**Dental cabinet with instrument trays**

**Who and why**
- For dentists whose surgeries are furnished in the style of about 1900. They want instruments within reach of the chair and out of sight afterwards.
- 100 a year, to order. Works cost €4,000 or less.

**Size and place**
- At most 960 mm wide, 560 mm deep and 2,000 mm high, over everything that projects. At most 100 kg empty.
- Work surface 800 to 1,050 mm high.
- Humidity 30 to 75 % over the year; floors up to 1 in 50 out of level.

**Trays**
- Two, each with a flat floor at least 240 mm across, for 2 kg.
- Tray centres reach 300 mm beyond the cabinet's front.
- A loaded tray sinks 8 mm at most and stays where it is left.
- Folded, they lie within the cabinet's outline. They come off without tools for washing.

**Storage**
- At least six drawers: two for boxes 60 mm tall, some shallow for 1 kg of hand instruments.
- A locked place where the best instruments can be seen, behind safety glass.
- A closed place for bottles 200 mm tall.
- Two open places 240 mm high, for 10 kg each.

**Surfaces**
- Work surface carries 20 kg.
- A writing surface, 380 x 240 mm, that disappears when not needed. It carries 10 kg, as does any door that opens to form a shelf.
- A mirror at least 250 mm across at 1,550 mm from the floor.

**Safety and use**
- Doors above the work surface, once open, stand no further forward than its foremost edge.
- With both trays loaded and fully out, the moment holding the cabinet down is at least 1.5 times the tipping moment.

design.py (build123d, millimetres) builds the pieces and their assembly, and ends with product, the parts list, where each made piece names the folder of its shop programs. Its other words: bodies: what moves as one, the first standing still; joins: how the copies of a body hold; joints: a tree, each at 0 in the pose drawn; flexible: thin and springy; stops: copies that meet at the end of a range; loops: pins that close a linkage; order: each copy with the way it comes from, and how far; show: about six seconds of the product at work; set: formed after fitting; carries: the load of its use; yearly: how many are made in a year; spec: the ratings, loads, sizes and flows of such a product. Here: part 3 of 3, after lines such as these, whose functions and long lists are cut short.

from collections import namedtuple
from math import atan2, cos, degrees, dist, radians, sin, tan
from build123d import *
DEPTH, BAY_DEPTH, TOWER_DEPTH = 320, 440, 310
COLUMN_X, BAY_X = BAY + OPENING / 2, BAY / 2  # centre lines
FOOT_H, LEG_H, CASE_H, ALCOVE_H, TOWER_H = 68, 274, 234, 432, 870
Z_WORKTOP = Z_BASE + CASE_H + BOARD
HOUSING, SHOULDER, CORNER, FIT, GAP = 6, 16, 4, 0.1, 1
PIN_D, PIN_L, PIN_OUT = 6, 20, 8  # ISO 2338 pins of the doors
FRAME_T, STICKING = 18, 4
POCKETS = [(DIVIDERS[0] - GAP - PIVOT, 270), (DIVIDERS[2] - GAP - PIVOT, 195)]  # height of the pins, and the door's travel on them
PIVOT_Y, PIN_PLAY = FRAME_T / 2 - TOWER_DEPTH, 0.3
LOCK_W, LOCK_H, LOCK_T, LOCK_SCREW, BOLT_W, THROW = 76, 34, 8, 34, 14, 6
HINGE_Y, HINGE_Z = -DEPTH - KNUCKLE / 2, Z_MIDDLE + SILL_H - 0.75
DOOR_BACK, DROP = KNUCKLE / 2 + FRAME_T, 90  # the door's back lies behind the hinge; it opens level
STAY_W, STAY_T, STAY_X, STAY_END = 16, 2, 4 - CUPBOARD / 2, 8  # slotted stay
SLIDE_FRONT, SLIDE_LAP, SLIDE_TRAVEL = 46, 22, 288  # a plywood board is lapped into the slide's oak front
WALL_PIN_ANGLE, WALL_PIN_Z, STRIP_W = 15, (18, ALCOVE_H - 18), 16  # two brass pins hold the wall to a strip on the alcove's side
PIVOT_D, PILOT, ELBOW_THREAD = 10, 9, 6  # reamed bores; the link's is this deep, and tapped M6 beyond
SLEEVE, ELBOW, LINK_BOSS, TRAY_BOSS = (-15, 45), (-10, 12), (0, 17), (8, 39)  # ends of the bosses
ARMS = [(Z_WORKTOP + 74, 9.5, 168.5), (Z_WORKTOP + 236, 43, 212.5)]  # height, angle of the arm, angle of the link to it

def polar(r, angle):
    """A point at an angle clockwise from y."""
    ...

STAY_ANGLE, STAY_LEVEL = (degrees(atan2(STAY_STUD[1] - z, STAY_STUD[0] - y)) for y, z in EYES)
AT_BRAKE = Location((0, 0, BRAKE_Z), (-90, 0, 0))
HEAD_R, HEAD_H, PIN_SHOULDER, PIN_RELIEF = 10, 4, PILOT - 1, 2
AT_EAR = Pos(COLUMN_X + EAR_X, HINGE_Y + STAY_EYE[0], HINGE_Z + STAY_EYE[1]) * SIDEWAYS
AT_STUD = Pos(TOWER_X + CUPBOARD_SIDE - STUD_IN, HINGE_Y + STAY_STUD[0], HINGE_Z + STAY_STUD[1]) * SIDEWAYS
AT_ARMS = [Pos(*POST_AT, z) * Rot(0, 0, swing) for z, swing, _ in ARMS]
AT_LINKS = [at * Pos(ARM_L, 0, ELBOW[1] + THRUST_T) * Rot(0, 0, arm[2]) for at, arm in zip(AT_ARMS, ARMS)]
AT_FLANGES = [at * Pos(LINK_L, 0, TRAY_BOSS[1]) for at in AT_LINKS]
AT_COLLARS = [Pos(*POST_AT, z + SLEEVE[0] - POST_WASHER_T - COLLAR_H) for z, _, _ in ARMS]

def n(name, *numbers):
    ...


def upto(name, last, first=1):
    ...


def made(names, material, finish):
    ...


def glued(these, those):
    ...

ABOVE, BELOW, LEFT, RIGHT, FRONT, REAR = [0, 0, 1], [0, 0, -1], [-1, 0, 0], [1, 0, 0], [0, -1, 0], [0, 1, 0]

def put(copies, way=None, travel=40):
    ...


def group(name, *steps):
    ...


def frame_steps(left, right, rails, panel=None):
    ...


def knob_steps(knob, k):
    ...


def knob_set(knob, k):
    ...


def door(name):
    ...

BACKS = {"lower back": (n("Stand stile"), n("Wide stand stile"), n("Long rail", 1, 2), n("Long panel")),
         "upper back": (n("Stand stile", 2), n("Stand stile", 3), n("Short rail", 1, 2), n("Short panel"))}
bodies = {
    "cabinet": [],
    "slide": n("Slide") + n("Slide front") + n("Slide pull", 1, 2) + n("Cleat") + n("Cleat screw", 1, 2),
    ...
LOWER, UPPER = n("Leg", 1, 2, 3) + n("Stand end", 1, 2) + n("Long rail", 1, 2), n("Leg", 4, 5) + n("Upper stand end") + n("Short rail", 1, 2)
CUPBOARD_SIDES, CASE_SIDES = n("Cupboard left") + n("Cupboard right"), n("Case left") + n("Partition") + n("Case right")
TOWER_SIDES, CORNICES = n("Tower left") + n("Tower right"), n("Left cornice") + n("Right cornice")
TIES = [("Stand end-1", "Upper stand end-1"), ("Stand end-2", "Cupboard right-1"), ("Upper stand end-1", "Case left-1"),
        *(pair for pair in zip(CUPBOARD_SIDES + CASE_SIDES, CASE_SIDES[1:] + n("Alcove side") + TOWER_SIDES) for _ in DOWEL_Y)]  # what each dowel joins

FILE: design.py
joins = [
    *([tenon, socket, "glue"] for tenon, socket in zip(upto("Foot", 5) + upto("Leg", 5), LOWER[:5] + UPPER[:2] + CUPBOARD_SIDES[1:] + CASE_SIDES[:2])),
    *(join for k, pair in enumerate(TIES, 1) for join in glued(n("Dowel", k), pair)),
    *glued(n("Bottom shelf"), upto("Foot", 5) + LOWER[:5] + n("Long rail", 2) + n("Bracket")),
    *glued(n("Middle shelf"), LOWER[:6] + UPPER[:3] + n("Short rail", 2) + n("Bracket", 2) + CUPBOARD_SIDES + n("Sill")),
    *glued(n("Base board"), UPPER[:4] + CUPBOARD_SIDES + n("Catch block") + CASE_SIDES),
    *glued(n("Worktop"), CASE_SIDES + TOWER_SIDES + n("Alcove side") + n("Door stop")),
    *(join for left, right, rails, *_ in (*BACKS.values(), door("Drop"), door("Glass"), door("Mirror")) for join in glued(left + right, rails)),
    *glued(n("Bracket"), n("Stand stile")), *glued(n("Bracket", 2), n("Stand stile", 2)),
    *glued(n("Cupboard back"), CUPBOARD_SIDES), *glued(n("Case back"), CASE_SIDES), *glued(n("Tower back"), TOWER_SIDES),
    *glued(n("Stay stud"), n("Cupboard left")), ["Stay rivet-1", "Stay ear-1", "stake"],
    *glued(n("Magnet"), n("Catch block")), *glued(n("Magnet", 2), n("Drop top rail")),
    *glued(upto("Serpentine rail", 3), CASE_SIDES[:2]), *glued(n("Flat rail"), CASE_SIDES[1:] + n("Short runner", 1, 2)),
    *(join for k in (1, 2, 3) for join in glued(n("Serpentine rail", k), n("Long runner", 2 * k - 1, 2 * k))),
    *glued(n("Slide front"), n("Slide") + n("Slide pull", 1, 2)),
    *glued(TOWER_SIDES, upto("Divider", 2) + n("Top divider") + n("Nest board", 1, 2) + upto("Nest shelf", 6)), *glued(n("Door stop", 2), n("Divider", 2)),
    *glued(n("Tower left"), n("Corbel") + n("Door pin", 1, 2) + n("Door runner", 1, 2) + n("Cleat", 2) + n("Alcove stile", 2)),
    *glued(n("Tower right"), n("Corbel", 2) + n("Door pin", 3, 4) + n("Door runner", 3, 4)),
    *([f"Door felt-{k}", f"Door stop-{k}", "glue"] for k in (1, 2)),
    *glued(n("Front cornice"), TOWER_SIDES + n("Top divider") + CORNICES),
    *glued(n("Escutcheon"), n("Glass bottom rail")),
    *glued(n("Pane"), sum(door("Glass"), [])),
    *glued(n("Door mirror"), n("Mirror backboard")), *glued(n("Crest mirror"), n("Crest backboard")),  # on mirror mastic
    *glued(n("Crest backboard"), n("Batten", 1, 2)),
    *glued(n("Alcove side"), n("Alcove stile") + n("Wall strip") + n("Alcove top")), *glued(n("Crest"), n("Alcove top") + n("Crest cap")),
    *glued(n("Long panel"), n("Long rail", 2)), *glued(n("Short panel"), n("Short rail", 2)), *glued(n("Drop panel"), n("Drop bottom rail")),  # along their lower edges only; they swell upward
    *([f"Hinge pin-{k}", f"Sill leaf-{k}", "press"] for k in (1, 2))]
joints, stops, drawer_order = [], [], []


def slides(name, travel, stop, **more):
    joints.append({"name": name, "type": "slide", "on": "cabinet", "moves": name, "at": [0, 0, 0], "axis": FRONT, "range": [0, travel], **more})
    stops.append({"joint": name, "at": 0, "between": stop})


DRAWERS = [("Serpentine", 1), ("Serpentine", 2), ("Flat", 1), ("Flat", 2), ("Convex", 1), ("Inner", 1), ("Inner", 2), ("Inner", 3)]
STOWED = {"glass door.turn": 90, "glass door.slide": POCKETS[0][1]}
for count, (kind, k) in enumerate(DRAWERS, 1):
    name, handle = f"{kind.lower()} drawer {k}", f"Small knob-{k}" if kind == "Inner" else f"Knob-{count}"
    front_, back_, bottom_, sides_ = n(f"{kind} front", k), n(f"{kind} back", k), n(f"{kind} bottom", k), n(f"{kind} side", 2 * k - 1, 2 * k)
    bodies[name] = front_ + back_ + bottom_ + sides_ + knob_set(handle, count)
    joins += glued(sides_, front_ + back_) + glued(bottom_, front_ + back_)
    # The range is the travel in use; nothing stops a drawer there, and it pulls right out for cleaning
    slides(name, {"Serpentine": 300, "Inner": 180}.get(kind, 210), back_ + n("Tower back" if count > 4 else "Case back"), comes_out=True,
           **({"after": STOWED} if kind == "Inner" else {}))
    drawer_order.append(group(name, put(front_), *knob_steps(handle, count), put(bottom_, REAR, 420), put(back_, REAR), put(sides_[:1], LEFT), put(sides_[1:], RIGHT)))
slides("slide", SLIDE_TRAVEL, ["Slide-1", "Case back-1"])
stops.append({"joint": "slide", "at": SLIDE_TRAVEL, "between": ["Cleat-1", "Serpentine rail-2"]})

# The hand lifts a door level and pushes it in. Let go on the way, it droops until its tail bears on the divider; stowed, it lies level on its runners
for name, (z, travel) in zip(("glass door", "mirror door"), POCKETS):
    joints.append({"name": name, "type": "turn-slide", "on": "cabinet", "moves": name, "at": [COLUMN_X, PIVOT_Y, Z_WORKTOP + z], "axis": REAR, "about": LEFT,
                   "range": {"turn": [0, 90], "slide": [0, travel]}, "after": {f"{name}.turn": 90}, "holds_by": "hand", "lifts_off": True})

joints += [
    {"name": "bolt", "type": "slide", "on": "glass door", "moves": "bolt", "at": [COLUMN_X, -TOWER_DEPTH, Z_WORKTOP], "axis": BELOW, "range": [0, THROW],
     "holds_by": ["Lock bolt-1", "Lock-1"]},  # the key, which throws it and lifts the door, and the levers that hold it are not drawn
    {"name": "drop door", "type": "hinge", "on": "cabinet", "moves": "drop door", "at": [COLUMN_X, HINGE_Y, HINGE_Z], "axis": RIGHT, "range": [0, DROP],
     "holds_by": "hand"},  # shut, the two magnets hold it; level, it hangs on its stay
    {"name": "stay", "type": "hinge", "on": "drop door", "moves": "stay", "at": AT_EAR.position, "axis": RIGHT, "range": [STAY_LEVEL - STAY_ANGLE - DROP, 0]}]
loops = [{"between": ["stay", "cabinet"], "type": "slot", "at": [COLUMN_X + STAY_X, AT_STUD.position.Y, AT_STUD.position.Z], "axis": RIGHT,
          "along": [0, *polar(1, 90 - STAY_ANGLE)]}]
stops += [{"joint": "drop door", "at": 0, "between": ["Drop top rail-1", "Catch block-1"]}, {"joint": "drop door", "at": DROP, "between": ["Stay-1", "Stay stud-1"]}]

LIFT_STOPS = [["Collar-1", "Worktop-1"], ["Tray-1", "Arm-2"], ["Tray-2", "Alcove top-1"]]
for k, swing, lift in ((1, [-162, 25], [-44.5, 59.5]), (2, [-212, 11], [-59.5, 104])):  # the woodwork ends each swing; it, or the other arm, ends each lift
    # The sleeve turns on the post, against its brake pad, and rests on its collar's washer. The ranges hold with the links folded as drawn
    collar_, arm_, link_, tray_ = f"collar {k}", f"arm {k}", f"link {k}", f"tray {k}"
    bodies[collar_] = n("Collar", k) + n("Set screw", k) + n("Post washer", k)
    bodies[arm_] = n("Arm", k) + n("Brake pad", k) + n("Brake screw", k)
    bodies[link_] = n("Link", k) + n("Elbow pin", k) + n("Set screw", k + 2) + n("Thrust washer", k) + n("Disc spring", k)
    bodies[tray_] = n("Tray", k) + n("Tray flange", k) + upto("Tray screw", 3 * k, 3 * k - 2)
    joints += [
        {"name": collar_, "type": "slide", "on": "cabinet", "moves": collar_, "at": AT_COLLARS[k - 1].position, "axis": ABOVE, "range": lift,
         "holds_by": [f"Set screw-{k}", "Post-1"]},
        {"name": arm_, "type": "hinge", "on": collar_, "moves": arm_, "at": AT_ARMS[k - 1].position, "axis": ABOVE, "range": swing,
         "holds_by": [f"Brake pad-{k}", "Post-1"]},
        {"name": link_, "type": "hinge", "on": arm_, "moves": link_, "at": AT_LINKS[k - 1].position, "axis": ABOVE, "after": {arm_: -90 - ARMS[k - 1][1]},
         "holds_by": [f"Disc spring-{k}", f"Arm-{k}"]},
        {"name": tray_, "type": "hinge", "on": link_, "moves": tray_, "at": AT_FLANGES[k - 1].position, "axis": ABOVE, "lifts_off": True}]
    stops += [{"joint": collar_, "at": end, "between": pair} for end, pair in zip(lift, LIFT_STOPS[k - 1:k + 1])]


def arm_steps(k):
    brake, lock = (AT_ARMS[k - 1] * AT_BRAKE).z_axis.direction, -AT_LINKS[k - 1].x_axis.direction
    return [group(f"tray {k}", put(n("Tray", k)), put(n("Tray flange", k), BELOW), put(upto("Tray screw", 3 * k, 3 * k - 2), BELOW)),
            group(f"arm {k}", put(n("Elbow pin", k)), *(put(n(name, k), ABOVE, 60) for name in ("Disc spring", "Arm", "Thrust washer", "Link")),
                  put(n("Set screw", k + 2), lock), put(n("Brake pad", k), brake), put(n("Brake screw", k), brake), put([f"@tray {k}"], ABOVE)),
            group(f"collar {k}", put(n("Collar", k)), put(n("Set screw", k), RIGHT)),
            *(put(copies, ABOVE, ALCOVE_H) for copies in ([f"@collar {k}"], n("Post washer", k), [f"@arm {k}"]))]


def hang(name, z, travel):
    """A pocket door goes in level over its pins, drops on to them, and is drawn forward and let down."""
    lift = (FRAME_T + PIN_D + GAP) / 2
    return {"put": [f"@{name}"], "turn": {"at": [COLUMN_X, PIVOT_Y, Z_WORKTOP + z], "axis": LEFT, "angle": 90}, "path": [[0, travel, 0], [0, 0, lift], [0, -TOWER_DEPTH - 60, 0]]}


order = [
    *(group(name, *frame_steps(*members)) for name, members in BACKS.items()),
    put(upto("Foot", 5)), put(n("Bottom shelf"), ABOVE, 60), put(LOWER[:5], ABOVE), put(["@lower back"], ABOVE), put(n("Bracket"), ABOVE),
    put(n("Middle shelf"), ABOVE, 60), put(n("Dowel", 1, 2), ABOVE), put(UPPER[:3], ABOVE), put(["@upper back"], ABOVE), put(n("Bracket", 2), ABOVE),
    group("stay", put(n("Stay ear")), put(n("Stay"), LEFT), put(n("Stay rivet"), LEFT)),
    group("drop door", *frame_steps(*door("Drop"), n("Drop panel")), *knob_steps("Knob-7", 10), put(n("Magnet", 2), REAR), put(["@stay"], REAR),
          put(n("Stay screw", 1, 2), REAR), put(n("Door leaf", 1, 2), BELOW), put(upto("Hinge screw", 8, 5), BELOW)),
    group("sill", put(n("Sill")), put(n("Sill leaf", 1, 2), ABOVE), put(upto("Hinge screw", 4), ABOVE), put(["@drop door"], ABOVE),
          put(n("Hinge pin"), LEFT, 60), put(n("Hinge pin", 2), RIGHT, 60)),
    group("cupboard", put(n("Cupboard left")), put(["@sill"], RIGHT), put(n("Stay stud"), RIGHT), put(n("Cupboard right"), RIGHT), put(n("Cupboard back"), REAR)),
    put(["@cupboard"], ABOVE, 300),
    group("base", put(n("Base board")), put(n("Catch block"), BELOW), put(n("Magnet"), FRONT)), put(["@base"], ABOVE, 60), put(upto("Dowel", 7, 3), ABOVE),
    group("case", put(n("Case left")), put(upto("Serpentine rail", 3), RIGHT), put(upto("Long runner", 6), REAR, 400), put(n("Partition"), RIGHT),
          put(n("Flat rail"), RIGHT), put(n("Short runner", 1, 2), REAR, 300), put(n("Case right"), RIGHT), put(n("Case back"), REAR)),
    put(["@case"], ABOVE),
    group("worktop", put(n("Worktop")), put(n("Post socket"), BELOW), put(upto("Socket screw", 3), BELOW), put(n("Set screw", 5), RIGHT),
          put(n("Door stop"), ABOVE), put(n("Door felt"), FRONT)),
    put(["@worktop"], ABOVE), put(upto("Dowel", 13, 8), ABOVE),
    group("right side", put(n("Tower right")), put(n("Door pin", 3, 4) + n("Door runner", 3, 4), LEFT)),
    group("tower", put(n("Tower left")), put(n("Door pin", 1, 2) + n("Door runner", 1, 2), RIGHT), put(n("Cleat", 2), LEFT), put(upto("Divider", 2) + n("Top divider"), RIGHT),
          put(["@right side"], RIGHT), put(n("Nest board", 1, 2) + upto("Nest shelf", 6), REAR, 300), put(n("Tower back"), REAR),
          put(n("Door stop", 2), FRONT), put(n("Door felt", 2), FRONT), put(n("Corbel", 1, 2), FRONT)),
    put(["@tower"], ABOVE),
    group("alcove side", put(n("Alcove side")), put(n("Wall strip"), RIGHT)),
    put(["@alcove side"], ABOVE), put(n("Alcove wall"), ABOVE, 460), put(n("Wall pin", 1, 2), [*polar(1, 90 + WALL_PIN_ANGLE), 0]), put(n("Alcove stile", 1, 2), FRONT),
    put(n("Post"), ABOVE), *arm_steps(1), *arm_steps(2),
    *drawer_order,
    group("glass door", *frame_steps(*door("Glass")), put(n("Pane"), REAR), put(n("Long bead", 1, 2), REAR), put(n("Short bead", 1, 2), REAR),
          put(n("Brad", 1, 2), RIGHT), put(n("Brad", 3, 4), LEFT), put(n("Brad", 5, 6), BELOW), put(n("Brad", 7, 8), ABOVE),
          put(n("Lock") + n("Lock bolt"), REAR), put(n("Lock screw", 1, 2), REAR), put(n("Escutcheon"), FRONT)),
    group("mirror door", *frame_steps(*door("Mirror")), put(n("Door mirror"), REAR), put(n("Mirror backboard"), REAR),
          put(n("Brad", 9, 10), BELOW), put(n("Brad", 11, 12), ABOVE), *knob_steps("Knob-6", 9)),
    group("crest", put(n("Crest")), put(n("Crest cap"), FRONT), put(n("Crest mirror"), REAR), put(n("Crest backboard"), REAR), put(n("Batten", 1, 2), REAR),
          put(upto("Batten washer", 4), REAR), put(upto("Batten screw", 4), REAR), put(n("Alcove top"), BELOW)),
    put(["@crest"], ABOVE, 460), put(n("Cleat screw", 3, 4), BELOW),
    put(n("Left cornice"), ABOVE, 80), put(n("Right cornice"), RIGHT), put(n("Front cornice"), FRONT),
    *(put(n(name, k), way, 60) for k, way in ((1, RIGHT), (2, LEFT)) for name in ("Cornice washer", "Cornice screw")),
    *(put([f"@inner drawer {k}"], FRONT, 320) for k in (1, 2, 3)), hang("glass door", *POCKETS[0]), hang("mirror door", *POCKETS[1]),
    group("slide", put(n("Slide front")), put(n("Slide"), ABOVE), put(n("Slide pull", 1, 2), FRONT)),
    put(["@slide"], FRONT, 470), {"put": n("Cleat"), "path": [[0, 0, -30], [0, -BAY_DEPTH, 0]]}, put(n("Cleat screw", 1, 2), BELOW),
    *(put([f"@{name}"], FRONT, 470) for name in ("serpentine drawer 1", "serpentine drawer 2", "flat drawer 1", "flat drawer 2", "convex drawer 1")),
    put(n("Wall tie"), REAR, 140), put(n("Tie washer", 1, 2), ABOVE), put(n("Tie screw", 1, 2), ABOVE)]

OAK = ("Foot, Leg, Bottom shelf, Middle shelf, Base board, Worktop, Stand end, Upper stand end, Bracket, Stand stile, Wide stand stile, Long rail, Short rail, Long panel, "
       "Short panel, Cupboard left, Cupboard right, Sill, Catch block, Drop left stile, Drop right stile, Drop top rail, Drop bottom rail, Drop panel, "
       "Case left, Partition, Case right, Serpentine rail, Flat rail, Long runner, Short runner, Slide front, Cleat, Slide pull, Serpentine front, Serpentine side, "
       "Serpentine back, Flat front, Flat side, Flat back, Convex front, Convex side, Convex back, Inner front, Inner side, Inner back, Tower left, "
       "Tower right, Divider, Top divider, Nest board, Nest shelf, Door stop, Door runner, Corbel, Front cornice, Left cornice, Right cornice, Glass left stile, Glass right stile, "
       "Glass top rail, Glass bottom rail, Long bead, Short bead, Mirror left stile, Mirror right stile, Mirror top rail, Mirror bottom rail, "
       "Alcove side, Alcove stile, Wall strip, Alcove top, Crest, Crest cap, Batten, Tray")
PLYWOOD = ("Cupboard back, Case back, Tower back, Serpentine bottom, Flat bottom, Convex bottom, Inner bottom, Mirror backboard, Alcove wall, "
           "Crest backboard, Slide")
AMBER = "#b86a1e oak"  # under amber varnish; the plywood is oak-faced

product = {
    "name": "Oak dental cabinet with swing-arm trays",
    "yearly": 100,
    "pieces": {
        **made(OAK, "oak", AMBER), **made(PLYWOOD, "plywood", AMBER),
        **made("Knob, Small knob, Stay stud", "brass C360", "brass"), **made("Stay, Stay ear, Escutcheon", "brass C260", "brass"),
        **made("Arm", "ductile iron", "black paint"), **made("Post", "steel C45", "nickel"),
        "Link": {"folder": "link", "material": "ductile iron", "finish": "black paint",
                 "threads": [{"male": False, "d": ELBOW_THREAD, "pitch": 1, "from": [0, 0, PILOT + 2], "to": [0, 0, LINK_BOSS[1]]}]},
        **made("Tray flange, Post socket", "free-cutting steel 11SMnPb30", "nickel"), **made("Collar", "free-cutting steel 11SMnPb30", "blackened steel"),
        **made("Brake pad", "leather", "brown leather"),
        "Elbow pin": {"folder": "elbow_pin", "material": "steel C45", "finish": "blackened steel",
                      "threads": [{"male": True, "d": ELBOW_THREAD, "pitch": 1, "from": [0, 0, PIN_SHOULDER + PIN_RELIEF], "to": [0, 0, LINK_BOSS[1]]}]},
        # Oak stains round bare steel, so what goes into it is brass or stainless
        "Door pin": {"bought": "ISO2338 6x20", "material": "stainless steel 304", "finish": "stainless steel"},
        **made("Wall tie", "stainless steel 304", "stainless steel"),
        **{name: {"bought": f"WOOD {size}", "material": "brass", "finish": "brass"}
           for size, names in (("2.5x12", "Hinge Lock"), ("3x16", "Stay Tray Socket"), ("4x25", "Batten Cleat Tie"), ("4x40", "Cornice")) for name in (f"{use} screw" for use in names.split())},
        **{name: {"bought": "finishing cup washer for 4 mm countersunk screw", "material": "brass", "finish": "brass"} for name in ("Batten washer", "Cornice washer", "Tie washer")},
        "Wall pin": {"bought": "round-head brass nail 1.6 x 16", "material": "brass", "finish": "brass"},
        "Dowel": {"bought": "fluted beech dowel 8 x 60", "material": "beech", "finish": "beech"},
        "Door felt": {"bought": "self-adhesive felt strip 6 x 3", "material": "felt", "finish": "brown felt"},
        "Stay rivet": {"folder": "stay_rivet", "material": "brass C260", "finish": "brass", "set": True},
        "Knob screw": {"bought": "ISO7045 M4x25"}, "Knob washer": {"bought": "ISO7089 M4"}, "Set screw": {"bought": "ISO4026 M5x5"},
        "Brake screw": {"bought": "ISO4026 M8x8"},
        "Post washer": {"bought": "NYLON M12", "finish": "black plastic"}, "Thrust washer": {"bought": "NYLON M10", "finish": "black plastic"},
        "Disc spring": {"bought": "disc spring washer DIN 2093 C20, 20 x 10.2 x 0.5", "material": "spring steel", "finish": "blackened steel", "flexible": True},
        "Magnet": {"bought": "MAGNET 10x3"},
        # Each brad is driven 15 into its stile or rail; its hole is not drawn
        "Brad": {"bought": "brad nail 1.2 x 25", "material": "steel", "finish": "zinc steel"},
        "Sill leaf": {"bought": "loose-pin butt hinge 50, outer leaf", "material": "brass", "finish": "brass"},
        "Door leaf": {"bought": "loose-pin butt hinge 50, inner leaf", "material": "brass", "finish": "brass"},
        "Hinge pin": {"bought": "loose-pin butt hinge 50, pin", "material": "steel", "finish": "brass"},
        **{name: {"bought": "cut cupboard lock 76 with key", "material": "brass", "finish": "brass"} for name in ("Lock", "Lock bolt")},
        "Pane": {"bought": "toughened glass 3 mm, made to size", "material": "glass", "finish": "clear"},
        "Door mirror": {"bought": "bevelled mirror glass 5 mm, cut to size", "material": "glass", "finish": "chrome"},
        "Crest mirror": {"bought": "bevelled mirror glass 4 mm, cut to shape", "material": "glass", "finish": "chrome"}},
    "bodies": bodies, "joins": joins, "joints": joints, "loops": loops, "stops": stops, "order": order,
    "show": [{"move": {"glass door.turn": 90, "mirror door.turn": 90, "drop door": DROP}, "seconds": 1.1},
             {"move": {"glass door.slide": POCKETS[0][1], "mirror door.slide": POCKETS[1][1]}, "seconds": 0.8},
             {"move": {"arm 1": -75, "arm 2": -135}, "seconds": 1.4},
             {"move": {"link 1": -150, "link 2": -190}, "seconds": 1.4},
             {"move": {"serpentine drawer 1": 240, "slide": 140, "flat drawer 2": 150, "convex drawer 1": 130, "inner drawer 2": 150, "tray 1": 90, "tray 2": -90},
              "seconds": 1.4}],
    "carries": [{"on": n("Tray", k), "newtons": 20} for k in (1, 2)] + [{"on": n(name), "newtons": load} for name, load in (("Worktop", 200), ("Middle shelf", 100), ("Bottom shelf", 100), ("Slide", 100))],
    "spec": {"size": [None, None, Z_WORKTOP + TOWER_H], "loads": [{"joint": "drop door", "newtons": 100}]},
}
